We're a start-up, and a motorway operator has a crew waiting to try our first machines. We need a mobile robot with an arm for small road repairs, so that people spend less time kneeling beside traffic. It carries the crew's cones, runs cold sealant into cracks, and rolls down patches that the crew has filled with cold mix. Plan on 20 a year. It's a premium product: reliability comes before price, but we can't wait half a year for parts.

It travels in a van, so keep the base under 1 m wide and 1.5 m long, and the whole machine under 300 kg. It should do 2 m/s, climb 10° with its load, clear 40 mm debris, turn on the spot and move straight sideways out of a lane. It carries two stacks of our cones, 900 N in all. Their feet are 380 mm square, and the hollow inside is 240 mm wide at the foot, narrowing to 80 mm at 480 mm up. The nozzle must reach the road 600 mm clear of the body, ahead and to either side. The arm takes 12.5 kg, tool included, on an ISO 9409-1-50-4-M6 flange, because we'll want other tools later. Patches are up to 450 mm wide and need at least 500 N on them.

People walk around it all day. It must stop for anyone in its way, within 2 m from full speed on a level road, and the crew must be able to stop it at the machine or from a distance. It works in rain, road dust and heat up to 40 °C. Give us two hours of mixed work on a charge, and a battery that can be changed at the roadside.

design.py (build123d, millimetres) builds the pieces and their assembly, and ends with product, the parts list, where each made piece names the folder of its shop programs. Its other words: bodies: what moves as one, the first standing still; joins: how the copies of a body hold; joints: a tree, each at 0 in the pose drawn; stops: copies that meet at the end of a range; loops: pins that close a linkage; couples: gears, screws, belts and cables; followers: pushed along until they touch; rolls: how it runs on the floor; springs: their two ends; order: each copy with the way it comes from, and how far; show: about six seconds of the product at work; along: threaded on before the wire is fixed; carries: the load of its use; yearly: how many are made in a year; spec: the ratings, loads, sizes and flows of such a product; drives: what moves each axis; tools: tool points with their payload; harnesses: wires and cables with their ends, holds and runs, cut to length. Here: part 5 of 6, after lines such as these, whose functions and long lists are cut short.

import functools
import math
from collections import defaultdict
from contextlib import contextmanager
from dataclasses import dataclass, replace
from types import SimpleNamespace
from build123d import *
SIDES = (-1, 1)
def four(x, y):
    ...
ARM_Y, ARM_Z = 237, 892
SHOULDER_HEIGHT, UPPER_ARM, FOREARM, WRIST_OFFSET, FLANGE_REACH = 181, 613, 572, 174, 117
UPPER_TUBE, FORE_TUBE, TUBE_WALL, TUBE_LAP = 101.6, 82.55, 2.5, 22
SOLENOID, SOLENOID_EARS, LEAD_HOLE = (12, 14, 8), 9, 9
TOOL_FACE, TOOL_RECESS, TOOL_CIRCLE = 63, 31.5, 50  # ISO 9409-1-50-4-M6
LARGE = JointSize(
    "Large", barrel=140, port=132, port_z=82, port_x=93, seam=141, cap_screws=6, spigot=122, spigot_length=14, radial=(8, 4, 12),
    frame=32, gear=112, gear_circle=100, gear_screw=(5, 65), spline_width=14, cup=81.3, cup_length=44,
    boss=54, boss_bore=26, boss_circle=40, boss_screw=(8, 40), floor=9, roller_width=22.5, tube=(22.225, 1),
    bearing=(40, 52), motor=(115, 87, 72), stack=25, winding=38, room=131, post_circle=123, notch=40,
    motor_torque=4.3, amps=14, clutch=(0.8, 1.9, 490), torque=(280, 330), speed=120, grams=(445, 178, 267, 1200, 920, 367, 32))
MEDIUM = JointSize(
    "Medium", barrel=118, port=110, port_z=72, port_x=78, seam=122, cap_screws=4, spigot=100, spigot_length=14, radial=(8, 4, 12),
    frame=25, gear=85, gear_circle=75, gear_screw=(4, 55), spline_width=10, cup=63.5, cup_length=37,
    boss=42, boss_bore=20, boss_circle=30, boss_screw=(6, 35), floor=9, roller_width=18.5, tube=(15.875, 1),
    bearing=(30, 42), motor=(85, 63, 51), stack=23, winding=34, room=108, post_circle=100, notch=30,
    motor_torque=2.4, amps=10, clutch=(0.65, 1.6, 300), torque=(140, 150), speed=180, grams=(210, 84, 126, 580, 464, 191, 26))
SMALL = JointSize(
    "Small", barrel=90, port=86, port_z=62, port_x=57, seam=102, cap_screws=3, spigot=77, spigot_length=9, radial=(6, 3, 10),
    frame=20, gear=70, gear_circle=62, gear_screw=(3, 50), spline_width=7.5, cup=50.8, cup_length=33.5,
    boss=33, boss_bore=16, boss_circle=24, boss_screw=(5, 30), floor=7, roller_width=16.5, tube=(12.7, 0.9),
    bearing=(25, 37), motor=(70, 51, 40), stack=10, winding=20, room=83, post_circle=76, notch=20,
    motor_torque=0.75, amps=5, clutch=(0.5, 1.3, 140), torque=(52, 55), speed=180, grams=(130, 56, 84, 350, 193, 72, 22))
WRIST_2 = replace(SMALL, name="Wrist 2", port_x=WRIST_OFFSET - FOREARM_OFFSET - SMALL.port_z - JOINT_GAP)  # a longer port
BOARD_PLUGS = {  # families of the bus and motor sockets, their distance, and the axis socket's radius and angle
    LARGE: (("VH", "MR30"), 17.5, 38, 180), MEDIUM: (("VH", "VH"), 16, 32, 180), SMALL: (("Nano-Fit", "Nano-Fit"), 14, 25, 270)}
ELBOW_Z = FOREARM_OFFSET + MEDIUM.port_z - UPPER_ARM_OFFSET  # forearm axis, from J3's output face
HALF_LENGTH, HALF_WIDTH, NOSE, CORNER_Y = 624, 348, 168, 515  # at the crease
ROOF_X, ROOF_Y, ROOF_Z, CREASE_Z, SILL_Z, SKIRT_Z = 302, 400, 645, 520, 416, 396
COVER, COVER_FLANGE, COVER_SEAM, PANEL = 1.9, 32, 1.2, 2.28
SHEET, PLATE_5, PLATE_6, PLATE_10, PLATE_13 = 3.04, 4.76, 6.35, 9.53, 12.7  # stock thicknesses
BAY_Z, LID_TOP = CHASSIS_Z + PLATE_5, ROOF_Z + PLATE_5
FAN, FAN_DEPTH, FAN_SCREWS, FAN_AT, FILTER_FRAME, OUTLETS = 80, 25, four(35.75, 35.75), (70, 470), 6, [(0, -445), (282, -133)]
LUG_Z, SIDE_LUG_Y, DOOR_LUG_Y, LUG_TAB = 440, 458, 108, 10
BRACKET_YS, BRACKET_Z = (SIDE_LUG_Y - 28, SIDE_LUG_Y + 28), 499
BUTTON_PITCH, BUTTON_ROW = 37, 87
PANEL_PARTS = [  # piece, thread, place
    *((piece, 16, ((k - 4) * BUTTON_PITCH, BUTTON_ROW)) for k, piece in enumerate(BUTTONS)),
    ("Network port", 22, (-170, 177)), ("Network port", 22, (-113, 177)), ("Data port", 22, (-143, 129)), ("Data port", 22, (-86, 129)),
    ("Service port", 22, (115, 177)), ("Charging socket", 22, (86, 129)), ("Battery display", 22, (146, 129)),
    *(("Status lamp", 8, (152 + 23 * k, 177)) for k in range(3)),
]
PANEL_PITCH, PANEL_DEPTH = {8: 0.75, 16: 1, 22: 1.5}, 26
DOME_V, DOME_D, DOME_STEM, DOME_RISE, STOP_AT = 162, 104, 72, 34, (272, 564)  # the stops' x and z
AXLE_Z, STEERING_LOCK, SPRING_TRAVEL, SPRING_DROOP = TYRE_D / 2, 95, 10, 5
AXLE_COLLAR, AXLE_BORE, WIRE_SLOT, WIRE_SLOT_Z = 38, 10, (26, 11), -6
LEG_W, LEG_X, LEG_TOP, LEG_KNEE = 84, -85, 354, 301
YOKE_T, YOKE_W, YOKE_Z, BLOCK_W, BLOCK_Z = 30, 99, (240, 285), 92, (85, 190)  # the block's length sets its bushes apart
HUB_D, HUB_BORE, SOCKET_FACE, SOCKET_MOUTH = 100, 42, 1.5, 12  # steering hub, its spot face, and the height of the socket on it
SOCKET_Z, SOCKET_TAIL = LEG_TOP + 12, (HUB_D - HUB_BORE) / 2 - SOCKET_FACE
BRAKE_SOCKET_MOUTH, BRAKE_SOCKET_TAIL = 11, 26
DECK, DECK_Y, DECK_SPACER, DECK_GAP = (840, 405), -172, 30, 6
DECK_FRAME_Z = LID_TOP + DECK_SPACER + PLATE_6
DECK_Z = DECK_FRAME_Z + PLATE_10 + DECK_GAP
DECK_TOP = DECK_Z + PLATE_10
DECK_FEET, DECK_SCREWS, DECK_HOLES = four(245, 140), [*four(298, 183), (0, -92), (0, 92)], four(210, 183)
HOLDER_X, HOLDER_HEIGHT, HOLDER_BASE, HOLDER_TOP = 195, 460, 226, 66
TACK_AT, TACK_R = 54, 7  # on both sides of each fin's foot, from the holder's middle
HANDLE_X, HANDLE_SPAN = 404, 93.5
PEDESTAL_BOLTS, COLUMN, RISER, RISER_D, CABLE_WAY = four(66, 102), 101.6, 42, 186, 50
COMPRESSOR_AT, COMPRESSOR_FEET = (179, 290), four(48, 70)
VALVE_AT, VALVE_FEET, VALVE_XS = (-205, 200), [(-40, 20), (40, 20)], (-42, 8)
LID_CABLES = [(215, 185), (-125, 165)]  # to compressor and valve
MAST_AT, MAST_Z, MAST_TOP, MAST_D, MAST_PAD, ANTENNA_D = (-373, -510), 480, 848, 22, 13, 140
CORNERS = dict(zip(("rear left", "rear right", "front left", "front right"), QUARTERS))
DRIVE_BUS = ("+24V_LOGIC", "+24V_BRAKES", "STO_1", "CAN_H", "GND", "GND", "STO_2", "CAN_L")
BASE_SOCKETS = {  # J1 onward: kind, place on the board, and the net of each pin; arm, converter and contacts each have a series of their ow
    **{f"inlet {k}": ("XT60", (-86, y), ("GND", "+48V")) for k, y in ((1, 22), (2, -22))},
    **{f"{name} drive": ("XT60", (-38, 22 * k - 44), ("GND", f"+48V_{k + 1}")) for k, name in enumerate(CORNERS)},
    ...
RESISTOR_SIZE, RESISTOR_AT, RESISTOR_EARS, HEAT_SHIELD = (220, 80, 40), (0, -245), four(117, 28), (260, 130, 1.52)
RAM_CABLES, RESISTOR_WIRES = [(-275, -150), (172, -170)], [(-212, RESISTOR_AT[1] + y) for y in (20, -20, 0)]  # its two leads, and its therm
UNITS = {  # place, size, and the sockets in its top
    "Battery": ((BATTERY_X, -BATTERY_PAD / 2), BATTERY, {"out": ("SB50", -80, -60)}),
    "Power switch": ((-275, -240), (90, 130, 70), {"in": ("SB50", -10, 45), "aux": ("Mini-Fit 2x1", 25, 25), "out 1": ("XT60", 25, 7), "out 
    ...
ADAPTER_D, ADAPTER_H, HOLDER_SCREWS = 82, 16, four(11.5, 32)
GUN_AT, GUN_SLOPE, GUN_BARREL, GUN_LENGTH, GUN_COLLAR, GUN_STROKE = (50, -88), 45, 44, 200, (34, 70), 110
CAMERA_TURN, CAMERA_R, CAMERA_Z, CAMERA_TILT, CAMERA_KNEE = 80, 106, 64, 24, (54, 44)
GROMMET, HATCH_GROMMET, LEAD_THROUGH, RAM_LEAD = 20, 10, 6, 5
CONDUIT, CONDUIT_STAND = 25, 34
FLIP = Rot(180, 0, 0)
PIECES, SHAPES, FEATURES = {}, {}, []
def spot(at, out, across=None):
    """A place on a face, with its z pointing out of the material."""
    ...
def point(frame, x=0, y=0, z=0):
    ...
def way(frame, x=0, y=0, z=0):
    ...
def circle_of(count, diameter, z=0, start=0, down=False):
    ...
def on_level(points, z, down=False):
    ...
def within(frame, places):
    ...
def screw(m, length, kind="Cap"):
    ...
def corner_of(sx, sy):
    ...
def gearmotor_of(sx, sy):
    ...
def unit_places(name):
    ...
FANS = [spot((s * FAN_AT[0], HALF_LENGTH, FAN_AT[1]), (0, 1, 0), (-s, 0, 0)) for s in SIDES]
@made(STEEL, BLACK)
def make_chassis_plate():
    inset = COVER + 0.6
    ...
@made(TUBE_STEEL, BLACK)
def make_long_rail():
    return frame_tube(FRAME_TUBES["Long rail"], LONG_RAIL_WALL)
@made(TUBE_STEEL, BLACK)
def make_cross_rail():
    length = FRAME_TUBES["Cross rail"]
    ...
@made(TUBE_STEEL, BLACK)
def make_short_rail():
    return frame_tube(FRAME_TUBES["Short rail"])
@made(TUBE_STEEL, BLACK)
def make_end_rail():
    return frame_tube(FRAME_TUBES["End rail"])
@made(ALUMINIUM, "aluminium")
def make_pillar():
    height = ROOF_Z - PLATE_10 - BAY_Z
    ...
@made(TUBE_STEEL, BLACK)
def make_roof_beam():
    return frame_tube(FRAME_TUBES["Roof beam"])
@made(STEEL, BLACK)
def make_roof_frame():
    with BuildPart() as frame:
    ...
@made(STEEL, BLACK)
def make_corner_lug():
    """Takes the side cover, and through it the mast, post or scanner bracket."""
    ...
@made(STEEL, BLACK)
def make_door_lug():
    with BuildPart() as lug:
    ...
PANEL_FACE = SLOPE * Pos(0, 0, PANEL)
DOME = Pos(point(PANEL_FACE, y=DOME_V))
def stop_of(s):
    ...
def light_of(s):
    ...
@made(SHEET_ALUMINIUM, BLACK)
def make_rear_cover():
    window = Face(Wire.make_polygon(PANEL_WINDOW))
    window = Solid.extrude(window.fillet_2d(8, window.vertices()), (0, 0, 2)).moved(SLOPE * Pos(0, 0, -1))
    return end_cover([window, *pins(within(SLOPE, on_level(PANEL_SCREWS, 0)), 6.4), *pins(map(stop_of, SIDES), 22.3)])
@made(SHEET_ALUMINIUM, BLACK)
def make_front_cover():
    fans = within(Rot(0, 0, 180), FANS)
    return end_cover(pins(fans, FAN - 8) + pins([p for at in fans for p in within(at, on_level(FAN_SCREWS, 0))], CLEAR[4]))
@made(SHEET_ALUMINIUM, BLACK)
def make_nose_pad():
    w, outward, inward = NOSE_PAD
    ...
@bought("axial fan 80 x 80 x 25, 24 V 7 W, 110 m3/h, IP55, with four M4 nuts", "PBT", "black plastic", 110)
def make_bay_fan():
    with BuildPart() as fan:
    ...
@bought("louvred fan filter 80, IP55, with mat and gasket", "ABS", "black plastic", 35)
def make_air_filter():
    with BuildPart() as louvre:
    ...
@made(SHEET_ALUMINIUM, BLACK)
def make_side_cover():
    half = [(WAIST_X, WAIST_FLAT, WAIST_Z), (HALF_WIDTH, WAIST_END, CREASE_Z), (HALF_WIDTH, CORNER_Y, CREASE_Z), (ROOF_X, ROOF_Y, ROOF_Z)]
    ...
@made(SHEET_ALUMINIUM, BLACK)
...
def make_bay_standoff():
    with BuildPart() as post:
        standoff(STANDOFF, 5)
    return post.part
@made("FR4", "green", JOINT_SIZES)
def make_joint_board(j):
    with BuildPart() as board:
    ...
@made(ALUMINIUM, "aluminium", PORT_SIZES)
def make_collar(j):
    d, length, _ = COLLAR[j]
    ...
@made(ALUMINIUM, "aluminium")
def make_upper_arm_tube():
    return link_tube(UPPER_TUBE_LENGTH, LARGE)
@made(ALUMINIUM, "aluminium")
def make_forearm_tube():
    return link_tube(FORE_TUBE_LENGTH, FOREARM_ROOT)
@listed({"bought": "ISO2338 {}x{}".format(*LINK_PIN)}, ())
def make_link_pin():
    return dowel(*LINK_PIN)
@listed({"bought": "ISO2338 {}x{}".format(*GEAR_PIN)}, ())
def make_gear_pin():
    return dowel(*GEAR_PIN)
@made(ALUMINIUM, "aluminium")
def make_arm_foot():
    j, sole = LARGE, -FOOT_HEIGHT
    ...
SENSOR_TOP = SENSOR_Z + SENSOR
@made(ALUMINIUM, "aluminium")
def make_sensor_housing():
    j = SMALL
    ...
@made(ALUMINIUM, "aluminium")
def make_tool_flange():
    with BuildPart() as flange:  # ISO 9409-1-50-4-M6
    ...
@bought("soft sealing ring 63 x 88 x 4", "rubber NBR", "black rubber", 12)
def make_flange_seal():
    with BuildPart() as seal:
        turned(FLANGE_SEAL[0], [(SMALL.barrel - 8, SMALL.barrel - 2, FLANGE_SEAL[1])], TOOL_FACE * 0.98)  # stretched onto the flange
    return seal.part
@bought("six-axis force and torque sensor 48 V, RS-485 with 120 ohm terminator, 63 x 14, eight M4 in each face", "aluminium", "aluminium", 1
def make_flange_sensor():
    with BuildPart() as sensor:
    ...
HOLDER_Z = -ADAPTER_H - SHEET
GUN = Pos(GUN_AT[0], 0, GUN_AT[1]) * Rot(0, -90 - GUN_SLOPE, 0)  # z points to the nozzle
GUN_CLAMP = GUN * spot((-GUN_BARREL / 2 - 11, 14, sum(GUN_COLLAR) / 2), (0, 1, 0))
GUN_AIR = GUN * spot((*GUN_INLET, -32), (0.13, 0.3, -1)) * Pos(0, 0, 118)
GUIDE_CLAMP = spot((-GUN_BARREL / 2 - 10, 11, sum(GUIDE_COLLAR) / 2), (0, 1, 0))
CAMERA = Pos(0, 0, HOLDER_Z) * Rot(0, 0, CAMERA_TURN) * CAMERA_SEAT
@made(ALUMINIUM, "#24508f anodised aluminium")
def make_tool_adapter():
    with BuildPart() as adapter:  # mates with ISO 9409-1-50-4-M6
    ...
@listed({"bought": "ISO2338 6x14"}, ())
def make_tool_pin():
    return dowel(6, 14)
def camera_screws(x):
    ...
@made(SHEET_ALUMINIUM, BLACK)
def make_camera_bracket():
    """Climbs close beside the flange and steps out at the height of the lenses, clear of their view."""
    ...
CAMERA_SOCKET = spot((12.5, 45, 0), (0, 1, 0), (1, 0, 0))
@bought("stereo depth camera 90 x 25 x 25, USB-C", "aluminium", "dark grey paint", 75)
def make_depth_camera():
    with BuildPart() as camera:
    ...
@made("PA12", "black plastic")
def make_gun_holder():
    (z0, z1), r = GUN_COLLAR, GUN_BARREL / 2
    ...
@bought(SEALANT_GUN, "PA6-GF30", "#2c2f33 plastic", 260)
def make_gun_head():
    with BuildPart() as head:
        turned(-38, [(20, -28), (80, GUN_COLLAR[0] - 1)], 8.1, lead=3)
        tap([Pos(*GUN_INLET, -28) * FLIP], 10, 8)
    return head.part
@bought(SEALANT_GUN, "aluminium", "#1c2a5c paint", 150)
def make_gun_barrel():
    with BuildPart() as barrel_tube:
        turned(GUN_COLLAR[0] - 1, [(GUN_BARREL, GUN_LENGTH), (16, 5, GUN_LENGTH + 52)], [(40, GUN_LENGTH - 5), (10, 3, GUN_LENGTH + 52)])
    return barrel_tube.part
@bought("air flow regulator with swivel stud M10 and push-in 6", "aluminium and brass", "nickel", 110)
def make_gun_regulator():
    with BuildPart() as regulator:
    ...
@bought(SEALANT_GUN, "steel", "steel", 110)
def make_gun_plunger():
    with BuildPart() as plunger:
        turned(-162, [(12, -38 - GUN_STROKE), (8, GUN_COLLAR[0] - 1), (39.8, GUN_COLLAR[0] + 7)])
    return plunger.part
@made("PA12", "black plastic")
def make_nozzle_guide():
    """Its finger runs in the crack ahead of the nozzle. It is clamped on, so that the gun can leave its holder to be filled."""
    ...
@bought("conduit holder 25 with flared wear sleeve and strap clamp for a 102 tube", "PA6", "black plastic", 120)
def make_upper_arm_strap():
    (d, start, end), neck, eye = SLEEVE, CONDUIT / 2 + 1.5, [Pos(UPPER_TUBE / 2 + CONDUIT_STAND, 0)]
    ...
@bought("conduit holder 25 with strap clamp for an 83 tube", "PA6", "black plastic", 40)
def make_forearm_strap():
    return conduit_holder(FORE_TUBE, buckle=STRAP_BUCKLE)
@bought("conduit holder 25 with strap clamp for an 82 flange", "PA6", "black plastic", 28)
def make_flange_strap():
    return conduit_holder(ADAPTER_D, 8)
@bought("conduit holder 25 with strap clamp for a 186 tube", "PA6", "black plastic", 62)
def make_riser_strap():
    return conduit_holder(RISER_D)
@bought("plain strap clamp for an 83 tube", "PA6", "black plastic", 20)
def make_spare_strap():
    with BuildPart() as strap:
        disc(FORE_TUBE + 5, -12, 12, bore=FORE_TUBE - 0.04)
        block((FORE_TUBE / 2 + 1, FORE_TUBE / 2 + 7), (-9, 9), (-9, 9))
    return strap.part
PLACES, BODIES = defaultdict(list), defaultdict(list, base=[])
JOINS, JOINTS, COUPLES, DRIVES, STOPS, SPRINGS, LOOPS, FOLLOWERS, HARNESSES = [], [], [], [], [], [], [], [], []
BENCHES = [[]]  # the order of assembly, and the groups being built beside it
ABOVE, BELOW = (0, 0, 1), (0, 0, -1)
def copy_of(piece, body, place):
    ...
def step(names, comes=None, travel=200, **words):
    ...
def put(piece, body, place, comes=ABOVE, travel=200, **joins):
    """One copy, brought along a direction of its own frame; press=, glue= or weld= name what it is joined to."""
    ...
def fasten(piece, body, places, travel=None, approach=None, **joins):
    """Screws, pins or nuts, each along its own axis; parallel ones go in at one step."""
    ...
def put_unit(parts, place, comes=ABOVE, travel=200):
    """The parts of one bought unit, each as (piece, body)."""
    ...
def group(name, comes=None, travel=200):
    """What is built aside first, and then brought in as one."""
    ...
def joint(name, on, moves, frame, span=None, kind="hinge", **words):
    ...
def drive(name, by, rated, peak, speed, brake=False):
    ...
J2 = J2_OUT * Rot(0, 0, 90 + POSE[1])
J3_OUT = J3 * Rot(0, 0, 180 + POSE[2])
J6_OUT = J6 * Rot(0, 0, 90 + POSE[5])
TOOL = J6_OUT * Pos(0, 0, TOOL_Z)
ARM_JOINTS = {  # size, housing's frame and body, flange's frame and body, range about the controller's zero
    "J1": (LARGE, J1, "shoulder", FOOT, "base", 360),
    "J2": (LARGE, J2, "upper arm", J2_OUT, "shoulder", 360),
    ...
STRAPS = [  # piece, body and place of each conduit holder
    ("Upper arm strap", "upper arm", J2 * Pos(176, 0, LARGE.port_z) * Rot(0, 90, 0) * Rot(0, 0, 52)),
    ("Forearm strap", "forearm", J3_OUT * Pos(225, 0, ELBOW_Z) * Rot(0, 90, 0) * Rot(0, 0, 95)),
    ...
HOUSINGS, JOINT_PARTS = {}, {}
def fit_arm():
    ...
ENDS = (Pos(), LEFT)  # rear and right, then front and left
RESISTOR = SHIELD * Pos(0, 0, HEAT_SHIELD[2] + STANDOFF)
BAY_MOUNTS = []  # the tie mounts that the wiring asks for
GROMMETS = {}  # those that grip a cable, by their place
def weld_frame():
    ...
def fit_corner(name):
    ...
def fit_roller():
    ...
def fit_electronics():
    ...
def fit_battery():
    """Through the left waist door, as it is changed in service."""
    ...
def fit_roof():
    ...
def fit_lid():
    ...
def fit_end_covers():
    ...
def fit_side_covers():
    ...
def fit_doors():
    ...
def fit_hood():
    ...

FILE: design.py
def fit_deck():
    at = lambda z: Pos(0, DECK_Y, z)
    fasten("Deck foot", "base", within(at(LID_TOP), on_level(DECK_FEET, 0)), 60)
    put("Deck subplate", "base", at(LID_TOP + DECK_SPACER))
    put("Deck frame", "base", at(DECK_FRAME_Z))
    fasten(screw(8, 60, "Countersunk"), "base", within(at(DECK_FRAME_Z), on_level(DECK_FEET, PLATE_10)))
    fasten("Deck spacer", "base", within(at(DECK_FRAME_Z), on_level(DECK_SCREWS, PLATE_10)), 30)
    with group("deck", ABOVE):
        deck = put("Deck", "base", at(DECK_Z))
        for s in SIDES:
            holder, upright = at(DECK_TOP) * Pos(s * HOLDER_X, 0), Rot(90, 0, 0) * Pos(0, 0, -PLATE_5 / 2)
            first = put("Cross fin", "base", holder * upright, (0, 1, 0), weld=deck)
            put("Length fin", "base", holder * Rot(0, 0, 90) * upright, (0, 1, 0), HOLDER_HEIGHT + 20, weld=[deck, first])
            fasten("Tack", "base", [holder * turn * Pos(side * TACK_AT, PLATE_5 / 2) for turn in circle_of(4, 0) for side in SIDES], HOLDER_HEIGHT + 20, weld=deck)
        for s in SIDES:
            put("Deck handle", "base", at(DECK_TOP) * Pos(s * HANDLE_X, 0))
        fasten(screw(6, 16), "base", within(at(DECK_TOP), on_level(four(HANDLE_X, HANDLE_SPAN / 2), 7)))
    fasten(screw(6, 25, "Countersunk"), "base", within(at(DECK_TOP), on_level(DECK_SCREWS, 0)))


def fit_tool():
    put("Tool pin", "tool", TOOL * Pos(TOOL_CIRCLE / 2, 0, -7), BELOW, 30, press="Tool flange-1")
    put(*STRAPS[3], BELOW, clamp=put("Tool adapter", "tool", TOOL, BELOW))
    fasten(screw(6, 25, "Countersunk"), "tool", within(TOOL, circle_of(4, TOOL_CIRCLE, 0.3 - ADAPTER_H, 45, down=True)))
    with group("camera", way(TOOL, z=-1)):
        put("Camera bracket", "tool", TOOL * Pos(0, 0, HOLDER_Z) * Rot(0, 0, CAMERA_TURN))
        put("Depth camera", "tool", TOOL * CAMERA, (1, 0, 0))
        fasten(screw(3, 6), "tool", within(TOOL * CAMERA, camera_screws(-SHEET)))
    holder = put("Gun holder", "tool", TOOL, BELOW)
    fasten(screw(5, 20), "tool", within(TOOL, on_level(HOLDER_SCREWS, HOLDER_Z - 8, down=True)))
    head, barrel_tube, plunger = put_unit([("Gun head", "tool"), ("Gun barrel", "tool"), ("Gun plunger", "plunger")], TOOL * GUN, BELOW, 300)
    put("Gun regulator", "tool", TOOL * GUN, BELOW, 12)
    JOINS.append([barrel_tube, holder, "clamp"])
    fasten("Threaded insert", "tool", [TOOL * GUN_CLAMP * Pos(0, 0, -28) * FLIP], 20, press=holder)
    fasten(screw(5, 25), "tool", [TOOL * GUN_CLAMP])
    guide = put("Nozzle guide", "tool", TOOL * GUN, clamp=barrel_tube)
    fasten("Threaded insert", "tool", [TOOL * GUN * GUIDE_CLAMP * Pos(0, 0, -22) * FLIP], 20, press=guide)
    fasten(screw(5, 20), "tool", [TOOL * GUN * GUIDE_CLAMP])
    joint("plunger", "tool", "plunger", TOOL * GUN, (0, GUN_STROKE), "slide")
    drive("plunger", [head, plunger], 750, 750, 20)


# ================================================================ wiring

FREE_LENGTHS = {  # of each harness, from one end or hold to the next
    "Safety lead": [125], "Computer supply": [270], "Router supply": [165, 125], "rear left steering lead": [190], "rear right steering lead": [190],
    "front left steering lead": [190], "front right steering lead": [190], "Inertial lead": [280], "Compressor lead": [365, 270], "Valve lead": [390, 325, 320],
    "Supply hose": [615], "Regulator hose": [245], "Keys": [360, 39, 76, 39, 70, 30, 30, 30, 30], "Lamps": [260, 55, 24, 55, 30, 30, 30], "Panel data 1": [455, 325],
    "Panel data 2": [435, 300], "Panel data 3": [300, 285], "Charge lead": [290, 275], "Stop circuit": [220, 210, 85, 265, 320], "Antenna lead": [89, 180, 215, 250],
    "Aerial lead": [415], "Base bus": [610], "J1 brake": [65], "J2 brake": [65], "J3 brake": [55], "J4 motor": [31], "J4 brake": [45], "J5 motor": [31],
    "J5 brake": [45], "J6 motor": [31], "J6 brake": [45], "Tool conduit": [90, 700, 80, 70, 1640, 55, 850, 1150, 23, 440, 175], "Key lead": [430, 160],
    "Reset lead": [395, 235], "Battery lead": [225], "J1 motor": [31], "J2 motor": [31], "J3 motor": [40], "Main lead 1": [230], "Main lead 2": [235],
    "Converter input": [175], "Converter output": [160], "Contactor lead": [170, 220], "Contact lead": [185], "Arm stop lead": [300, 200],
    "Arm supply": [180, 260, 325], "rear left supply": [205], "rear right supply": [245], "front left supply": [250, 190, 380, 260],
    "front right supply": [190, 210, 365, 225], "Rear bus": [235], "Rear bus link": [205], "Front bus": [510, 330, 210], "Front bus link": [215],
    "left ram lead": [335, 210, 260], "right ram lead": [200, 265], "rear left wheel lead": [330], "rear right wheel lead": [330], "front left wheel lead": [330],
    "front right wheel lead": [330], "Computer network": [225], "Arm network": [265, 260], "Receiver lead": [285, 225], "Panel network 1": [270, 380],
    "Panel network 2": [240, 340], "rear lights": [240, 300, 300], "front lights": [390, 380, 285, 300, 300, 125, 125], "Resistor lead 1": [225, 130],
    "Resistor lead 2": [225, 130], "rear left brake lead": [330], "rear right brake lead": [330], "front left brake lead": [330], "front right brake lead": [330],
    "Shoulder bus": [80, 305], "Upper arm bus": [80, 615, 64], "Forearm bus": [780, 49], "Wrist 1 bus": [205, 49], "Wrist 2 bus": [200, 49],
    "Rear scanner network": [175, 175, 240], "Rear scanner supply": [220, 155, 300], "Front scanner network": [175, 175, 220, 165, 475, 375],
    "Front scanner supply": [220, 155, 270, 165, 430, 485], "rear left hub lead": [130, 135, 125], "rear right hub lead": [130, 135, 125],
    "front left hub lead": [130, 135, 125], "front right hub lead": [130, 135, 125], "Thermal switch lead": [160, 190, 130], "Stop aerial lead": [485],
    "rear left coil lead": [118, 130], "rear right coil lead": [118, 130], "front left coil lead": [118, 130], "front right coil lead": [118, 130],
    "Flange bus": [170],
}


def harness(name, ends, runs, holds=None, after=None, **conductors):
    """A run names its ends and holds in turn, with the points that it is led along between them. It is laid after the last step so far."""
    lengths = iter(FREE_LENGTHS.get(name, ()))
    measured = lambda via: [item for stop in via[:-1] for item in ([stop, next(lengths, 0)] if isinstance(stop, str) else [stop])] + via[-1:]
    runs = [dict(run, via=measured(run["via"])) if isinstance(run, dict) else measured(run) for run in runs]
    HARNESSES.append({"name": name, "after": after or BENCHES[0][-1]["put"][0], "ends": ends, "holds": holds or {}, "runs": runs, **conductors})


def end_on(copy, by, place, **words):
    return {"on": copy, "by": by, "at": point(place), "out": way(place, z=1), "row": way(place, x=1), **words}


def led(frame, *points):
    return [point(frame, *p) for p in points]


def wires(first, second, size, *cores):
    """Cores as (net, colour, amps), from pin 1 onward at both ends unless two pins follow."""
    return [[net, f"{first}.{(pins or (k, k))[0]}", f"{second}.{(pins or (k, k))[1]}", f"{size} {colour}", amps] for k, (net, colour, amps, *pins) in enumerate(cores, 1)]


DATA_PAIRS = (("2x0.34 PTFE twisted-pair torsion cable", 2.8), ("2x0.14 PTFE twisted-pair torsion cable", 2))  # without a jacket; the thinner one is the wrist's

def wire_arm():
    def axis(name):
        """From a board's axis socket down its joint's cable tube."""
        j, at = ARM_JOINTS[name][:2]
        radius, angle = BOARD_PLUGS[j][2:]
        end = {"board": JOINT_PARTS[name].board, "ref": "J1", "fitted_in_place": True, "keyed": "it alone reaches the socket at the axis"}
        return end, led(at * Rot(0, 0, angle), (0.4 * radius, 0, j.board_z + 7), (1, 0, j.board_z - 3), (0, 0, j.shoulder), (0, 0, 4 - j.floor))

    def port(name):
        """From a board's port socket through the window to the tie in the port, and in a bow to the port's axis."""
        j, at = WRIST_2 if name == "J5" else ARM_JOINTS[name][0], ARM_JOINTS[name][1]
        x, y, z = j.pocket_floor, -j.tie_side, j.port_z
        return {"board": JOINT_PARTS[name].board, "ref": "J2"}, [*led(at, (x - 3, 0, j.board_z - 1), (x + 5, 0.5 * y, j.plate_top + 3)), f"{name} port",
                                                                 *led(at, (x + 5, 0.75 * y, z + 0.35 * y), (x + 3.5, 0.25 * y, z + 0.25 * y), (x + 14, 0, z))]

    kind, x, y = UNITS["Arm controller"][2]["arm"]
    controller = end_on("Arm controller-1", kind, unit_places("Arm controller")[0] * socket_of("Arm controller", x, y), amps=13), [[0, ARM_Y, ARM_Z]]  # high-current contacts
    sensor = end_on("Flange sensor-1", "Nano-Fit 1x4", J6_OUT * Pos(0, 0, SENSOR_TOP)), []
    elbow = led(J3_OUT, (8, 0, ELBOW_Z + 15), (50, 0, ELBOW_Z), (FOREARM - 100, 0, ELBOW_Z))
    for name, after, (a, out), between, (b, back), size, amps in (  # a 5 A fuse on J3's board guards the thinner wires beyond it
        ("Base bus", "@J1", controller, [], axis("J1"), "AWG16", 10), ("Shoulder bus", "@J2", port("J1"), [], axis("J2"), "AWG16", 10),
        ("Upper arm bus", "@J3", port("J2"), [], port("J3"), "AWG16", 10), ("Forearm bus", "@J4", axis("J3"), elbow, port("J4"), "AWG20", 5),
        ("Wrist 1 bus", "@J5", axis("J4"), [], port("J5"), "AWG20", 5), ("Wrist 2 bus", "@J6", axis("J5"), [], port("J6"), "AWG20", 5),
        ("Flange bus", "@J6", axis("J6"), [], sensor, "AWG26", 0.2),
    ):
        via = ["a", *out, *between, *back[::-1], "b"]
        holds = {f"{n} port": dict(tie_on(*parts.mount, 6 if amps > 5 else 4.5), after=parts.mount[0]) for n, parts in JOINT_PARTS.items() if f"{n} port" in via}  # tied on the bench
        power = wires("a", "b", f"{size} silicone", ("+48V_WRIST>" * (name == "Forearm bus") + "+48V", "red", amps), ("GND", "black", amps))
        data = ("BUS_A", "white", 0.05, 3), ("BUS_B", "blue", 0.05, 4)
        if name == "Flange bus":  # the sensor's four fine wires are twisted as a star quad
            harness(name, {"a": a, "b": b}, [{"via": via, "cover": "twisted"}], holds, after, wires=power + wires("a", "b", f"{size} silicone", *((*core, core[-1]) for core in data)))
        else:
            harness(name, {"a": a, "b": b}, [{"via": via, "cover": "sleeve"} if name == "Upper arm bus" else via], holds, after,  # loose fine-stranded wires bear most twist
                    wires=power, cables=cable(*DATA_PAIRS[after in ("@J5", "@J6")], *data))
    for name, (j, at, *_) in ARM_JOINTS.items():
        parts, beside, (x, y) = JOINT_PARTS[name], BOARD_PLUGS[j][1], j.lead_hole
        gauge, reach = {LARGE: (16, 16), MEDIUM: (16, 16), SMALL: (20, 11)}[j]
        harness(f"{name} motor", {"motor": end_on(parts.stator, "lead", at * Pos(x, y, j.plate_z - 1) * Rot(0, 0, 90), pitch=2.1), "drive": {"board": parts.board, "ref": "J3", "fitted_in_place": True}},
                [["motor", *led(at, (x, y, j.plate_top + 2), (j.notch + reach, beside, j.board_z)), "drive"]], after=parts.board,
                wires=wires("motor", "drive", f"AWG{gauge} PTFE", *((f"MOTOR_{phase}", colour, j.amps) for phase, colour in zip("UVW", ("brown", "black", "grey")))))
        coil = solenoid_of(j) * spot((SOLENOID[0] / 2, 3, 6), (1, 0, 0), (0, 1, 0))
        harness(f"{name} brake", {"coil": end_on(parts.solenoid, "lead", at * coil, pitch=2), "drive": {"board": parts.board, "ref": "J4"}},
                [["coil", *led(at, (j.notch + 2, -beside - 6, j.plate_top + 6), (j.notch + 9, -beside, j.board_z)), "drive"]], after=parts.board,
                wires=wires("coil", "drive", "AWG26 PTFE", ("+12V", "red", 0.17), ("BRAKE", "black", 0.17)))


def unit_end(name, socket, copy=1, **words):
    kind, x, y = UNITS[name][2][socket]
    return end_on(f"{name}-{copy}", kind, unit_places(name)[copy - 1] * socket_of(name, x, y), keyed="labelled", **words)


def board_end(socket, **words):
    return {"board": "Base board-1", "ref": f"J{1 + list(BASE_SOCKETS).index(socket)}", "keyed": "labelled", **words}


def tie_on(mount, place, d):
    return {"tie": mount, "at": point(place, z=4.7 + d / 2), "along": way(place, x=1)}


def tie(x, y, z=BAY_Z, along=(0, 1, 0), on="Chassis plate-1", out=ABOVE, frame=Pos(), body="base", d=7, path=None):
    """A cable tie on a mount that is stuck to a face; those of the bay are all stuck on while it is open, others come along a path."""
    place = frame * spot((x, y, z), out, along)
    JOINS.append([mount := copy_of("Tie mount", body, place), on, "glue"])
    step([mount], path=path) if path else BAY_MOUNTS.append(mount)
    return tie_on(mount, place, d)


def lead(name, a, b, *stops, cover=None, **conductors):
    """A harness without branches, from end a past holds and points to end b."""
    holds = {f"hold {k}": stop for k, stop in enumerate([stop for stop in stops if isinstance(stop, dict)], 1)}
    names = iter(holds)
    via = ["a", *(next(names) if isinstance(stop, dict) else list(stop) for stop in stops), "b"]
    harness(name, {"a": a, "b": b}, [{"via": via, "cover": cover} if cover else via], holds, **conductors)


def ready_made(kind, d, amps=0, ends=("a", "b")):
    return [{"kind": kind, "d": d, "from": ends[0], "to": ends[1], "amps": amps}]


def pair(size, plus, minus, amps):
    return wires("a", "b", size, (plus, "red", amps), (minus, "black", amps))


def doubled(size, plus, amps):
    return wires("a", "b", size, *[(plus, "red", amps / 2)] * 2, *[("GND", "black", amps / 2)] * 2)


def cable(kind, d, *cores):
    """Cores as (net, colour, amps, pin), with the same pin at both ends."""
    return [{"kind": kind, "d": d, "from": "a", "to": "b", "cores": [[net, str(pin), str(pin), colour, amps] for net, colour, amps, pin in cores]}]


def can_pair(high, low):
    return cable("2x0.14 screened twisted-pair cable", 3.6, ("CAN_H", "yellow", 0.05, high), ("CAN_L", "green", 0.05, low))


def same_nets(socket, size, *cores):
    """One wire from each pin of a base board socket; cores as (colour, amps)."""
    return wires("a", "b", size, *((net, *core) for net, core in zip(BASE_SOCKETS[socket][2], cores)))


CONTROLLER_TOP = BAY_Z + UNITS["Arm controller"][1][2]


def forward(x, y, over):
    """Between battery and computer, and over the arm's controller."""
    return [tie(x, y), [x, 125, CONTROLLER_TOP - 20], [(x + over) / 2, 185, CONTROLLER_TOP + 22], tie(over, 285, CONTROLLER_TOP, on="Arm controller-1")]


def on_computer(x, d=5):
    return tie(x, 55, BAY_Z + UNITS["Computer"][1][2], on="Computer-1", d=d)


def wire_power():
    heavy = lambda size, plus, amps: wires("a", "b", f"{size} silicone", ("GND", "black", amps), (plus, "red", amps))
    for k, y in ((1, -235), (2, -272)):
        lead(f"Main lead {k}", unit_end("Power switch", f"out {k}"), board_end(f"inlet {k}"), [-165, y, 540], wires=heavy("AWG12", "+48V", 30))
    resistor = lambda hole: end_on("Brake resistor-1", "lead", spot((RESISTOR_AT[0] - RESISTOR_SIZE[0] / 2, hole[1], RESISTOR.position.Z - 14), (-1, 0, 0)))
    for k, (net, hole) in enumerate(zip(("+48V", "CHOPPER"), RESISTOR_WIRES), 1):
        lead(f"Resistor lead {k}", unit_end("Power switch", net), resistor(hole), [-255, (hole[1] - 250) / 2, 545], GROMMETS[hole], wires=wires("a", "b", "AWG12 silicone", (net, "white", 28)))
    lead("Thermal switch lead", unit_end("Safety relay", "heat", fitted_in_place=True), resistor(RESISTOR_WIRES[2]), [-25, -142, 520], tie(-110, -156, BAY_Z + 40, (1, 0, 0), "Converter-1", d=RAM_LEAD),
         [-185, -205, 490], GROMMETS[RESISTOR_WIRES[2]], cables=cable("2x0.5 silicone cable", RAM_LEAD, ("HEAT_FEED", "brown", 0.02, 1), ("HEAT", "blue", 0.02, 2)))
    lead("Converter input", unit_end("Power switch", "aux"), unit_end("Converter", "in"), [-200, -180, 540], wires=pair("AWG16", "+48V_AUX", "GND", 8))
    lead("Converter output", unit_end("Converter", "out"), board_end("converter"), [-25, -185, 515], cover="braid", wires=doubled("AWG16", "+24V", 12))
    lead("Contactor lead", unit_end("Safety relay", "coil"), unit_end("Power switch", "coil"), [-20, -168, 525], tie(-110, -172, BAY_Z + 40, (1, 0, 0), "Converter-1"), [-205, -240, 535],
         cover="braid", wires=wires("a", "b", "AWG22", ("COIL_1", "orange", 0.3), ("COIL_2", "violet", 0.3), *[("GND", "black", 0.3)] * 2))
    lead("Safety lead", unit_end("Safety relay", "board"), board_end("safety"), [43, -185, 515], wires=same_nets("safety", "AWG22", ("red", 0.8), ("black", 0.8), *[("yellow", 0.05)] * 8))
    lead("Contact lead", unit_end("Safety relay", "contacts"), board_end("contacts"), [28, -200, 540],
         wires=same_nets("contacts", "AWG18", *((colour, amps) for colour in ("orange", "white") for amps in (3.7, 2.2))))
    lead("Arm stop lead", unit_end("Safety relay", "arm"), unit_end("Arm controller", "stop"), [110, -90, 550], on_computer(200, 6), [180, 140, 585], cover="yellow sleeve",
         wires=wires("a", "b", "AWG24", *((f"ARM_{signal}_{channel}{k}", colour, 0.02) for signal, colour in (("STOP", "yellow"), ("UP", "white")) for channel in "AB" for k in (1, 2))))
    lead("Computer supply", board_end("computer"), unit_end("Computer", "in"), [75, -200, 520], [140, -110, 545], cover="braid", wires=pair("AWG20", "+24V_LOGIC", "GND", 2.5), cables=can_pair(3, 4))
    lead("Router supply", board_end("router"), unit_end("Router", "in"), [115, -275, 485], tie(175, -210, along=(1, 0, 0), d=4), [228, -200, 490], wires=pair("AWG22", "+24V_AUX", "GND", 0.35))
    lead("Arm supply", board_end("arm"), unit_end("Arm controller", "in"), [-10, -195, 495], tie(85, -186, along=(1, 0, 0)), [122, -165, 434], [127, -85, 434], tie(127, 40),
         [127, 90, 440], [128, 125, CONTROLLER_TOP + 15], [130, 160, CONTROLLER_TOP + 40], cover="braid", wires=doubled("AWG16", "+48V_ARM", 10))
    routes = [[[-45, -375, 525]], [[15, -375, 525]],
              [[-30, -200, 520], tie(24, -119.5, along=(1, 0, 0), d=8), [88, -119, 442], [103, -70, 440], *forward(103, -10, 30), [-50, 400, 560]],
              [[-20, -195, 530], tie(22, -134, BAY_Z + 55, (2, 1, 0), "Safety relay-1", d=8), [100, -112, 486], [117, -62, 452], *forward(117, -10, 90), [62, 400, 555]]]
    for n, (name, route) in enumerate(zip(CORNERS, routes), 1):
        lead(f"{name} supply", board_end(f"{name} drive"), unit_end("Motor drive", "in", n), *route, cover="braid", wires=heavy("AWG14", f"+48V_{n}", 16))
    for name, source, n, route in (  # one line through all drives; the terminators of the two last are switched on
        ("Rear bus", board_end("rear bus"), 1, [[-50, -350, 530]]), ("Rear bus link", unit_end("Motor drive", "bus on", 1), 2, [[0, -460, 510]]),
        ("Front bus", board_end("front bus"), 4, [[10, -200, 560], [190, -10, 555], on_computer(222, 8), [205, 150, 590], [165, 235, 590], tie(125, 285, CONTROLLER_TOP, on="Arm controller-1", d=8), [85, 390, 545]]),
        ("Front bus link", unit_end("Motor drive", "bus on", 4), 3, [[0, 473, 520]]),
    ):
        cores = [(DRIVE_BUS[pin - 1], colour, amps, pin, pin) for pin, colour, amps in ((1, "red", 0.3), (2, "orange", 1.9), (5, "black", 2.2), (3, "yellow", 0.02), (7, "yellow", 0.02))]
        lead(name, source, unit_end("Motor drive", "bus in", n), *route, cover="braid", wires=wires("a", "b", "AWG20", *cores), cables=can_pair(4, 8))  # the screen goes to pin 6
    routes = {"left": [[60, -240, 545], [-40, -185, 510], tie(-112, -140, BAY_Z + 40, (1, 0, 0), "Converter-1", d=5), [-225, -138, 485]], "right": [[130, -208, 505]]}
    for n, (side, at), hole in zip((1, 2), RAMS.items(), RAM_CABLES):
        lead(f"{side} ram lead", board_end(f"{side} ram", fitted_in_place=True), end_on(f"Ram housing-{n}", "lead", at * spot((-18, 0, 68), (-1, 0, 0), (0, 1, 0))),
             *routes[side], GROMMETS[hole], [at.position.X - 55, -195, 330], cables=cable("2x0.5 robot cable", RAM_LEAD, ("RAM_A", "brown", 1, 1), ("RAM_B", "blue", 1, 2)))


def wire_battery():
    ends = [unit_end(*socket, amps=120) for socket in (("Battery", "out"), ("Power switch", "in"))]  # the plug's rating with 16 mm2 contacts
    lead("Battery lead", *ends, [-195, -185, 555], [-240, -200, 590], wires=pair("16 mm2 silicone", "+BATTERY", "GND", 68))


def wire_corner(name):
    (sx, sy), n = CORNERS[name], 1 + list(CORNERS).index(name)
    at, wheel = corner_of(sx, sy), corner_of(sx, sy) * WHEEL
    phases = lambda amps: [(f"PHASE_{phase}", colour, amps) for phase, colour in zip("UVW", ("yellow", "green", "blue"))]
    signals = lambda first, *nets: [(net, colour, 0.1, pin) for pin, (net, colour) in enumerate(zip(("+5V", "GND", *nets), ("red", "black", "white", "grey", "violet")), first)]
    lead(f"{name} steering lead", unit_end("Motor drive", "steer", n), end_on(f"Steering motor-{n}", "Mini-Fit 2x4", gearmotor_of(sx, sy) * GEARMOTOR_SOCKET), cover="braid",
         wires=wires("a", "b", "AWG18", *phases(5)), cables=cable("4x0.08 screened twisted-pair cable", 3.2, *signals(5, "DATA_A", "DATA_B")))
    socket, brake_socket, to_hub = f"Wheel socket-{n}", f"Brake socket-{n}", led(at, (-65, 0, 535), (0, 0, 470), (2, 0, LEG_TOP + 35))
    motor = dict(wires=wires("a", "b", "AWG16 PTFE", *phases(11)), cables=cable("5x0.08 screened robot cable", 3.2, *signals(4, "HALL_U", "HALL_V", "HALL_W")))
    brake = dict(cover="twisted", wires=pair("AWG24 silicone", "+24V_BRAKE", "BRAKE", 0.92))

    def tail(copy, place, length, pitch):
        return end_on(copy, "lead", at * place * Pos(0, 0, -length) * FLIP * Rot(0, 0, 90), pitch=pitch)

    def plug(copy, kind, place, mouth):
        """It goes on when its lead has passed the axle block."""
        return end_on(copy, kind, at * place * Pos(0, 0, mouth), fitted_in_place=True, after=f"@{name} sprung wheel")

    def on_leg(side, d):
        hold = tie(LEG_BACK, side * LEG_TIE, YOKE_Z[0] + 24, ABOVE, f"Leg-{n}", (-1, 0, 0), at, f"{name} leg", d, [[v * 40 for v in way(at, x=-1)], [0, 0, -280]])
        return dict(hold, after=hold["tie"])

    lead(f"{name} wheel lead", unit_end("Motor drive", "wheel", n, fitted_in_place=True, amps=13),  # high-current contacts
         tail(socket, HUB_SOCKET, SOCKET_TAIL, 1), *to_hub, cover="braid", **motor)
    lead(f"{name} brake lead", unit_end("Motor drive", "brake", n, fitted_in_place=True), tail(brake_socket, BRAKE_SOCKET, BRAKE_SOCKET_TAIL, 1.2), *to_hub, **brake)
    lead(f"{name} hub lead", plug(socket, "M17 8", HUB_SOCKET, SOCKET_MOUTH), end_on(f"Hub stator-{n}", "lead", wheel * Pos(-28, 0, 14) * FLIP * Rot(0, 0, 90), pitch=1),
         *led(at, (-136, 8, LEG_TOP - 10), (LEG_BACK - 10, LEG_TIE - 3, LEG_KNEE - 5)), on_leg(1, 7), *led(at, (LEG_BACK - 6, LEG_TIE + 4, AXLE_Z + 45), (LEG_BACK - 6, 18, AXLE_Z + 6)),
         {"by": "glue", "on": f"Axle-{n}", "at": point(wheel, 1.5, 0, -96), "along": way(wheel, z=1)},  # silicone shuts the bore
         *led(wheel, (0, 0, -25), (-17, 0, WIRE_SLOT_Z)), cover="braid", after=f"Hub stator-{n}", **motor)  # threaded while the hub is open
    lead(f"{name} coil lead", plug(brake_socket, "M8 3", BRAKE_SOCKET, BRAKE_SOCKET_MOUTH),
         end_on(f"Wheel brake-{n}", "lead", wheel * Pos(-BRAKE_LEAD, 0, LEG_X + YOKE_T / 2) * FLIP, pitch=1.2),
         *led(at, (-106, -45, LEG_TOP), (LEG_BACK - 7, -LEG_TIE - 3, LEG_KNEE)), on_leg(-1, 3), point(at, LEG_BACK - 3, -24, AXLE_Z + 45),
         point(wheel, -BRAKE_LEAD, 0, -104), after=f"@{name} springing", **brake)


def wire_data():
    lead("Computer network", unit_end("Router", "net 1"), unit_end("Computer", "net"), [292, -150, 565], cables=ready_made("Cat6 patch cable", 4))
    lead("Arm network", unit_end("Router", "net 0"), unit_end("Arm controller", "net"), [280, -150, 530], tie(265, 30, BAY_Z + 65, on="Computer-1", d=4), [245, 150, 590], [212, 182, 605],
         cables=ready_made("Cat6 patch cable", 4))
    lead("Inertial lead", unit_end("Inertial unit", "usb"), unit_end("Computer", "usb 1"), [170, -200, 530], [188, -100, 555], cables=ready_made("USB cable", 4, 0.1))
    lead("Receiver lead", unit_end("Satellite receiver", "usb"), unit_end("Computer", "usb 0"), [-110, -235, 520], tie(58, -136, BAY_Z + 55, (1, 1, 0), "Safety relay-1", d=4), [125, -72, 562],
         cables=ready_made("USB cable", 4, 0.3))


def wire_lid():
    compressor, valves = Pos(*COMPRESSOR_AT, LID_TOP), Pos(*VALVE_AT, LID_TOP)
    regulator, valve = (valves * Pos(x, 0) for x in VALVE_XS)
    lead("Compressor lead", board_end("compressor", fitted_in_place=True), end_on("Compressor-1", "lead", compressor * spot((24, -80, 30), (0, -1, 0), (1, 0, 0)), pitch=3),
         [105, -190, 530], [135, -40, 540], on_computer(175), [195, 135, 560], [*LID_CABLES[0], ROOF_Z - 8], [*LID_CABLES[0], LID_TOP + 8], cover="sleeve", wires=pair("AWG18", "+48V_AIR", "AIR", 2.5))
    lead("Valve lead", board_end("valve", fitted_in_place=True), end_on("Air valve-1", "lead", valve * spot((11, -17, 145), (1, 0, 0), (0, 1, 0)), pitch=2),
         [105, -225, 520], [125, -60, 520], on_computer(150), [130, 130, 560], [70, 185, 585], tie(-45, 185, CONTROLLER_TOP, (1, 0, 0), "Arm controller-1", d=4),
         [*LID_CABLES[1], ROOF_Z - 8], [*LID_CABLES[1], LID_TOP + 70], cover="sleeve", wires=pair("AWG22", "+24V_SAFE", "VALVE", 0.13))
    hose = ready_made("blue PU hose 8x5.5", 8)
    lead("Supply hose", end_on("Compressor-1", "fitting", compressor * spot((-30, -60, 106), (-1, 0, 0))), end_on("Air regulator-1", "fitting", regulator * spot((0, -40, 95), (0, -1, 0))),
         [118, 215, 730], [100, 187, 690], [55, 160, 690], [-70, 150, 720], [-130, 140, 830], [-215, 120, 800], cables=hose)
    lead("Regulator hose", end_on("Air regulator-1", "fitting", regulator * spot((-20, -20, 95), (-1, 0, 0))), end_on("Air valve-1", "fitting", valve * spot((-13, -20, 116), (-1, 0, 1.5))),
         [-317, 180, 780], [-275, 180, 830], cables=hose)


def wire_panel():
    counts, backs = defaultdict(int), defaultdict(list)
    for piece, _, at in PANEL_PARTS:
        piece = "Button body" if piece.endswith("button") else piece
        counts[piece] += 1
        backs["key" if at[1] == BUTTON_ROW else piece].append((f"{piece}-{counts[piece]}", PANEL_FACE * Pos(*at, -PANEL_DEPTH) * FLIP))
    tags = lambda copy, place: end_on(copy, "solder", place, pitch=4)
    fork = lambda place, x, z=24: {"at": point(place, x, 0, z), "along": way(place, x=1)}

    def comb(name, socket, parts, conductors):
        """A trunk behind a row of parts, with a branch to each."""
        ends = {"board": board_end(socket), **{f"part {k}": tags(*part) for k, part in enumerate(parts, 1)}}
        forks = {f"fork {k}": fork(place, -16) for k, (_, place) in enumerate(parts[:-1], 1)}
        runs = [{"via": ["board", [BASE_SOCKETS[socket][1][0], -350, 510], point(parts[0][1], -45, -25, 30), *forks, f"part {len(parts)}"], "cover": "ties"}]
        harness(name, ends, runs + [[f"fork {k}", f"part {k}"] for k in range(1, len(parts))], forks, wires=conductors)

    selector, start, reset, *keys, ignition = backs["key"][:7]
    lead("Key lead", tags(*ignition), unit_end("Power switch", "key"), point(ignition[1], z=60), tie(-195, -350, along=(-1, 1, 0), d=4), [-235, -310, 520], cover="sleeve",
         wires=pair("AWG22", "KEY_FEED", "KEY_ON", 0.02))
    lead("Reset lead", tags(*reset), unit_end("Safety relay", "reset"), point(reset[1], z=60), tie(135, -345, along=(1, 2, 0), d=4), [128, -215, 505], cover="sleeve",
         wires=pair("AWG22", "RESET_FEED", "RESET", 0.02))
    comb("Keys", "keys", [selector, start, *keys], [[f"KEY_{k}", f"board.{k}", f"part {k}.1", "AWG26 white", 0.01] for k in range(1, 6)]
         + [["GND", f"part {k - 1}.2" if k > 1 else "board.8", f"part {k}.2", "AWG26 black", 0.01] for k in range(1, 6)])
    comb("Lamps", "lamps", backs["Battery display"] + backs["Status lamp"], wires("board", "part 1", "AWG24", ("+24V_AUX", "red", 0.1), ("GND", "black", 0.04), ("DISPLAY", "white", 0.01))
         + [w for k in range(1, 4) for w in ([f"LAMP_{k}", f"board.{k + 3}", f"part {k + 1}.2", "AWG24 grey", 0.02], ["+24V_AUX", f"part {k}.1", f"part {k + 1}.1", "AWG24 red", 0.06])])
    for k, (copy, place) in enumerate(backs["Network port"]):
        lead(f"Panel network {k + 1}", end_on(copy, "RJ45", place), unit_end("Router", f"net {k + 2}"), point(place, 25, 0, 55), tie(20 + 30 * k, -362 - 16 * k, along=(1, 0, 0), d=4), [240, -300 + 20 * k, 525],
             cables=ready_made("Cat6 patch cable", 4))
    for k, (copy, place) in enumerate(backs["Data port"] + backs["Service port"]):
        lead(f"Panel data {k + 1}", end_on(copy, "USB-A", place), unit_end("Computer", f"usb {k + 2}"), point(place, 10, -20, 50), [120 + 20 * k, -375, 475], tie(192 + 15 * k, -284 + 22 * k, d=4),
             [240 + 8 * k, -130, 540], cables=ready_made("USB cable", 4, 0.5))
    lead("Charge lead", tags(*backs["Charging socket"][0]), unit_end("Power switch", "charge"), [40, -470, 500], tie(-100, -368, along=(1, 0, 0), d=6), [-240, -300, 535],
         cover="sleeve", wires=pair("AWG16", "+CHARGE", "GND", 8))
    left, right = (end_on(f"Stop button body-{k}", "screw", stop_of(s) * Pos(0, 0, -PANEL_DEPTH) * FLIP, pitch=4) for k, s in enumerate(SIDES, 1))
    harness("Stop circuit", {"relay": unit_end("Safety relay", "stops"), "left": left, "right": right},
            [{"via": ["relay", [115, -190, 515], "side", [165, -400, 490], "fork", "right"], "cover": "yellow sleeve"},
             {"via": ["fork", [150, -540, 450], "nose", [-200, -520, 480], "left"], "cover": "yellow sleeve"}],
            {"side": tie(120, -310, d=5), "fork": {"at": [205, -470, 495], "along": [1, -1, 0]}, "nose": tie(0, -545, along=(1, 0, 0), d=4)},
            wires=[[f"STOP_{channel}{k}", a, b, "AWG22 yellow", 0.05] for channel, (p, q) in (("A", (1, 2)), ("B", (3, 4)))
                   for k, (a, b) in enumerate(((f"relay.{p}", f"right.{p}"), (f"right.{q}", f"left.{p}"), (f"left.{q}", f"relay.{q}")), 1)])
    for name, x, unit, route in (("Aerial lead", 4, "Router", ([120, -380, 545], [225, -300, 520])), ("Stop aerial lead", -4, "Safety relay", ([20, -380, 560], [75, -230, 575]))):
        lead(name, end_on("Dome aerial-1", "lead", DOME * Pos(x, 0, DOME_RISE) * FLIP), unit_end(unit, "aerial"), point(DOME, x, 0, -25), *route, cables=ready_made("coax", 3))


def wire_lights():
    for end, name, first, route in ((ENDS[0], "rear", 1, [[30, -360, 485], [0, -450, 445]]), (ENDS[1], "front", 3, [[100, -260, 500], [122, -150, 470], *forward(110, 15, 5), [0, 440, 450]])):
        ends = {side: end_on(f"Light strip-{first + k}", "solder", end * light_of(s) * FLIP, pitch=1.5) for k, (side, s) in enumerate(zip(("left", "right"), SIDES))}
        fans = {f"fan {k}": end_on(f"Bay fan-{k}", "lead", at * Pos(0, 0, -COVER - FAN_DEPTH) * FLIP, pitch=2) for k, at in enumerate(FANS * (name == "front"), 1)}
        holds = {f"hold {k}": stop for k, stop in enumerate([stop for stop in route if isinstance(stop, dict)], 1)}
        names = iter(holds)
        harness(f"{name} lights", {"board": board_end(f"{name} lights"), **ends, **fans},
                [{"via": ["board", *(next(names) if isinstance(stop, dict) else stop for stop in route), "nose"], "cover": "sleeve"},
                 *(["nose", point(end, s * 120, -560, 470), side] for side, s in zip(ends, SIDES)), *(["nose", fan] for fan in fans)], dict(holds, nose=tie(0, -515, frame=end, d=4)),
                wires=[w for side in ends for w in wires("board", side, "AWG24", ("+24V_AUX", "red", 0.1), ("LIGHTS", "black", 0.1))]
                + [w for fan in fans for w in wires("board", fan, "AWG22", ("+24V_LOGIC", "red", 0.3, 3, 1), ("GND", "black", 0.3, 4, 2))])


def wire_outside():
    over_controller = lambda y, x: [[x, 150, 590], tie(-30, y, CONTROLLER_TOP, (1, 0, 0), "Arm controller-1", d=6), tie(-190, y, CONTROLLER_TOP, (1, 0, 0), "Arm controller-1", d=6), [-285, y + 25, 500]]
    inside = {"Rear": ([[270, -335, 490], [262, -310, 535]], [[240, -315, 470], [130, -305, 495]]),
              "Front": ([[315, -120, 545], on_computer(292, 6), *over_controller(262, 250)][::-1], [[110, -200, 550], [225, -10, 560], on_computer(244, 6), *over_controller(215, 225)][::-1])}
    for n, (end, side, (name, (to_router, to_board))) in enumerate(zip(ENDS, ("right", "left"), inside.items()), 1):
        supply, network = (end_on(f"Scanner body-{n}", kind, end * SCANNER * Pos(*at, SCANNER_TOP)) for kind, at in zip(("M12 8", "M12 4"), SCANNER_PLUGS))
        tied = lambda piece, x, z: tie(x, -SIDE_LUG_Y, z, on=f"{piece}-{n}", out=(1, 0, 0), frame=end, d=LEAD_THROUGH, path=[[v * 60 for v in way(end, x=1)]])
        lead(f"{name} scanner network", network, unit_end("Router", f"net {6 - n}", fitted_in_place=True), *led(end, (362, -548, 550)),
             tied("Scanner bracket", HALF_WIDTH + SHEET, BRACKET_Z), *led(end, (385, -360, 485)), GROMMETS[side, -1, 0], *to_router, cables=ready_made("green Cat6 cable", LEAD_THROUGH))
        nets = BASE_SOCKETS[f"{name.lower()} scanner"][2]
        lead(f"{name} scanner supply", supply, board_end(f"{name.lower()} scanner", fitted_in_place=True), *led(end, (352, -590, 555), (370, -530, 505)),
             tied("Side cover", HALF_WIDTH, BRACKET_Z - 24), *led(end, (385, -380, 462)), GROMMETS[side, -1, 1], *to_board,
             cables=cable("grey 6x0.34 cable", LEAD_THROUGH, *zip(nets, ("brown", "white", "blue", "black", "grey", "pink"), (0.17, 0.02, 0.17, 0.02, 0.02, 0.02), range(1, 7))))
    mast = lambda z: {"tie": "Mast-1", "at": [MAST_AT[0], MAST_AT[1] + (MAST_D + LEAD_THROUGH) / 2, z], "along": ABOVE}
    lead("Antenna lead", end_on("Antenna base-1", "SMA", Pos(*MAST_AT, MAST_TOP) * ANTENNA_SOCKET), unit_end("Satellite receiver", "aerial", fitted_in_place=True),
         mast(770), mast(600), [-392, -440, 490], GROMMETS["left", 1, 0], [-310, -345, 480], [-210, -310, 505], cables=ready_made("coax", LEAD_THROUGH))


def wire_tool():
    beyond = lambda k, d, z: {"at": point(STRAPS[k][2], d / 2 + CONDUIT_STAND, 0, z), "along": way(STRAPS[k][2], z=1)}
    eye = lambda k, d: {"by": f"{STRAPS[k][0]}-1", **beyond(k, d, 0)}
    harness("Tool conduit",
            {"valve": end_on("Air valve-1", "fitting", Pos(*VALVE_AT, LID_TOP) * spot((VALVE_XS[1] + 13, -20, 90), (1, 0, 0))), "gun": end_on("Gun regulator-1", "fitting", TOOL * spot(point(GUN_AIR), (0, 1, 0))),
             "computer": unit_end("Computer", "usb 5"), "camera": end_on("Depth camera-1", "USB-C", TOOL * CAMERA * CAMERA_SOCKET)},
            [["valve", "foot"], ["computer", [250, 0, 580], [60, 110, 600], [-100, 160, 605], [*LID_CABLES[1], ROOF_Z], "foot"],
             {"via": ["foot", "riser", "loop start"], "cover": "conduit 18.5"},
             {"via": ["loop start", [-125, 215, 1010], [-140, 290, 980], [-130, 380, 830], [-90, 440, 730], [-30, 440, 760], [0, 390, 950], [40, 310, 1110], "loop end"],
              "cover": "braid"},  # the slack for J1 and J2, sleeved against chafing
             {"via": ["loop end", "upper arm", *led(J2, (316, 70, 34), (429, 72, 32), (565, 66, 50), (650, 68, 55), (700, 20, 45), (735, -50, 25)), "forearm",
                      *led(J3_OUT, (310, 62, -95), (350, -30, -128), (375, -165, -100), (468, -241, -100), (600, -240, -80), (715, -156, -60)), "flange", "head"], "cover": "conduit 18.5"},
             ["head", *led(TOOL, (-85, 55, 58), (-55, 148, 30), (50, 160, 30), (115, 95, 44)), "gun"],  # the hose is led low, so that J6 can turn
             ["head", *led(TOOL, (-80, 55, 55), (-70, 115, 45)), "camera"]],
            {"foot": beyond(4, RISER_D, -80), "riser": eye(4, RISER_D), "upper arm": eye(0, UPPER_TUBE), "forearm": eye(1, FORE_TUBE),
             "loop start": beyond(4, RISER_D, 70), "loop end": beyond(0, UPPER_TUBE, -55), "flange": eye(3, ADAPTER_D), "head": beyond(3, ADAPTER_D, 22)},
            cables=ready_made("clear PU hose 6x4", 6, ends=("valve", "gun")) + ready_made("active USB robot cable", 4.5, 0.7, ("computer", "camera")))


# ================================================================ the product

weld_frame()
for corner in CORNERS:
    fit_corner(corner)
fit_roller()
fit_electronics()
wire_power()
for corner in CORNERS:
    wire_corner(corner)
wire_data()
fit_roof()
fit_end_covers()
wire_panel()
wire_lights()
fit_lid()
wire_lid()
fit_hood()
fit_arm()
wire_arm()
fit_tool()
wire_tool()  # both sides of the bay are still open
fit_side_covers()
wire_outside()
fit_battery()
wire_battery()
fit_doors()
fit_deck()

def copies(piece):
    solid = SHAPES[piece]()
    return [Part(solid.wrapped.Moved(place.wrapped)) for place in PLACES[piece]]


if __name__ == "__main__":
    assembly = Compound(children=[
        *copies("Chassis plate"),  # Chassis plate
        *copies("Cross rail"),  # Cross rail
        *copies("End rail"),  # End rail
        *copies("Long rail"),  # Long rail
        *copies("Short rail"),  # Short rail
        *copies("Swing hanger"),  # Swing hanger
        *copies("Ram hanger"),  # Ram hanger
        *copies("Corner lug"),  # Corner lug
        *copies("Door lug"),  # Door lug
        *copies("Floor grommet"),  # Floor grommet
        *copies("Pillar"),  # Pillar
        *copies("Cap screw M8x20"),  # Cap screw M8x20
        *copies("Air filter"),  # Air filter
        *copies("Button screw M4x10"),  # Button screw M4x10
        *copies("Steering seat"),  # Steering seat
        *copies("Button screw M6x16"),  # Button screw M6x16
        *copies("Steering bearing outer"),  # Steering bearing outer
        *copies("Steering bearing inner"),  # Steering bearing inner
        *copies("Cap screw M5x20"),  # Cap screw M5x20
        *copies("Steering hub"),  # Steering hub
        *copies("Wheel socket"),  # Wheel socket
        *copies("Brake socket"),  # Brake socket
        *copies("Steering gear"),  # Steering gear
        *copies("Cap screw M5x60"),  # Cap screw M5x60
        *copies("Steering motor"),  # Steering motor
        *copies("Steering motor shaft"),  # Steering motor shaft
        *copies("Motor bridge"),  # Motor bridge
        *copies("Cap screw M5x12"),  # Cap screw M5x12
        *copies("Steering pinion"),  # Steering pinion
        *copies("Set screw M4x5"),  # Set screw M4x5
        *copies("Cap screw M5x8"),  # Cap screw M5x8
        *copies("Leg"),  # Leg
        *copies("Cap screw M8x25"),  # Cap screw M8x25
        *copies("Axle"),  # Axle
        *copies("Stator key"),  # Stator key
        *copies("Hub stator"),  # Hub stator
        *copies("Inner hub cover"),  # Inner hub cover
        *copies("Wheel bearing outer"),  # Wheel bearing outer
        *copies("Wheel bearing inner"),  # Wheel bearing inner
        *copies("Rim"),  # Rim
        *copies("Hub magnet ring"),  # Hub magnet ring
        *copies("Outer hub cover"),  # Outer hub cover
        *copies("Cap screw M4x12"),  # Cap screw M4x12
        *copies("Tyre"),  # Tyre
        *copies("Rim ring"),  # Rim ring
        *copies("Cap screw M4x16"),  # Cap screw M4x16
        *copies("Axle seal"),  # Axle seal
        *copies("Wheel brake disc"),  # Wheel brake disc
        *copies("Cap screw M5x10"),  # Cap screw M5x10
        *copies("Wheel brake"),  # Wheel brake
        *copies("Hub plug"),  # Hub plug
        *copies("Wheel disc"),  # Wheel disc
        *copies("Cap screw M4x10"),  # Cap screw M4x10
        *copies("Yoke"),  # Yoke
        *copies("Bump stop"),  # Bump stop
        *copies("Wheel spring"),  # Wheel spring
        *copies("Axle block"),  # Axle block
        *copies("Guide bush"),  # Guide bush
        *copies("Spring washer"),  # Spring washer
        *copies("Brake wire bush"),  # Brake wire bush
        *copies("Guide post"),  # Guide post
        *copies("Cap screw M8x45"),  # Cap screw M8x45
        *copies("Cap screw M5x40"),  # Cap screw M5x40
        *copies("Ram housing"),  # Ram housing
        *copies("Ram rod"),  # Ram rod
        *copies("Lock nut"),  # Lock nut
        *copies("Swing cross tube"),  # Swing cross tube
        *copies("Ram lug"),  # Ram lug
        *copies("Swing arm"),  # Swing arm
        *copies("Arm boss"),  # Arm boss
        *copies("Swing bush"),  # Swing bush
        *copies("Swing arm plug"),  # Swing arm plug
        *copies("Rocker tube"),  # Rocker tube
        *copies("Drum cheek"),  # Drum cheek
        *copies("Spring tab"),  # Spring tab
        *copies("Drum"),  # Drum
        *copies("Drum end"),  # Drum end
        *copies("Drum hub"),  # Drum hub
        *copies("Drum bearing outer"),  # Drum bearing outer
        *copies("Drum bearing inner"),  # Drum bearing inner
        *copies("Drum stub"),  # Drum stub
        *copies("Drum shim"),  # Drum shim
        *copies("Drum washer"),  # Drum washer
        *copies("Cap screw M10x25"),  # Cap screw M10x25
        *copies("Cap screw M10x40"),  # Cap screw M10x40
        *copies("Swing pin"),  # Swing pin
        *copies("Roller spring"),  # Roller spring
        *copies("Spherical washer"),  # Spherical washer
        *copies("Spring seat"),  # Spring seat
        *copies("Spring cup"),  # Spring cup
        *copies("Spring bolt"),  # Spring bolt
        *copies("Power switch"),  # Power switch
        *copies("Cap screw M4x6"),  # Cap screw M4x6
        *copies("Converter"),  # Converter
        *copies("Safety relay"),  # Safety relay
        *copies("Computer"),  # Computer
        *copies("Router"),  # Router
        *copies("Satellite receiver"),  # Satellite receiver
        *copies("Inertial unit"),  # Inertial unit
        *copies("Arm controller"),  # Arm controller
        *copies("Motor drive"),  # Motor drive
        *copies("Bay standoff"),  # Bay standoff
        *copies("Base board"),  # Base board
        *copies("Cap screw M3x6"),  # Cap screw M3x6
        *copies("Drawer guide"),  # Drawer guide
        *copies("Countersunk screw M4x10"),  # Countersunk screw M4x10
        *copies("Drawer channel"),  # Drawer channel
        *copies("Plunger nut"),  # Plunger nut
        *copies("Button screw M4x6"),  # Button screw M4x6
        *copies("Brake resistor"),  # Brake resistor
        *copies("Resistor standoff"),  # Resistor standoff
        *copies("Heat shield"),  # Heat shield
        *copies("Tie mount"),  # Tie mount
        *copies("Roof frame"),  # Roof frame
        *copies("Roof beam"),  # Roof beam
        *copies("Countersunk screw M8x25"),  # Countersunk screw M8x25
        *copies("Leg cover"),  # Leg cover
        *copies("Rubbing pad"),  # Rubbing pad
        *copies("Pad rivet"),  # Pad rivet
        *copies("Rear cover"),  # Rear cover
        *copies("Clinch nut"),  # Clinch nut
        *copies("Light strip"),  # Light strip
        *copies("Panel"),  # Panel
        *copies("Button screw M5x8"),  # Button screw M5x8
        *copies("Stop button body"),  # Stop button body
        *copies("Stop button head"),  # Stop button head
        *copies("Panel nut 22"),  # Panel nut 22
        *copies("Mode selector"),  # Mode selector
        *copies("Panel nut 16"),  # Panel nut 16
        *copies("Button body"),  # Button body
        *copies("Green button"),  # Green button
        *copies("Blue button"),  # Blue button
        *copies("Orange button"),  # Orange button
        *copies("Key switch"),  # Key switch
        *copies("Blanking plug"),  # Blanking plug
        *copies("Network port"),  # Network port
        *copies("Data port"),  # Data port
        *copies("Service port"),  # Service port
        *copies("Charging socket"),  # Charging socket
        *copies("Battery display"),  # Battery display
        *copies("Status lamp"),  # Status lamp
        *copies("Panel nut 8"),  # Panel nut 8
        *copies("Dome stem"),  # Dome stem
        *copies("Threaded insert"),  # Threaded insert
        *copies("Radio dongle"),  # Radio dongle
        *copies("Dome aerial"),  # Dome aerial
        *copies("Nose pad"),  # Nose pad
        *copies("Button screw M5x16"),  # Button screw M5x16
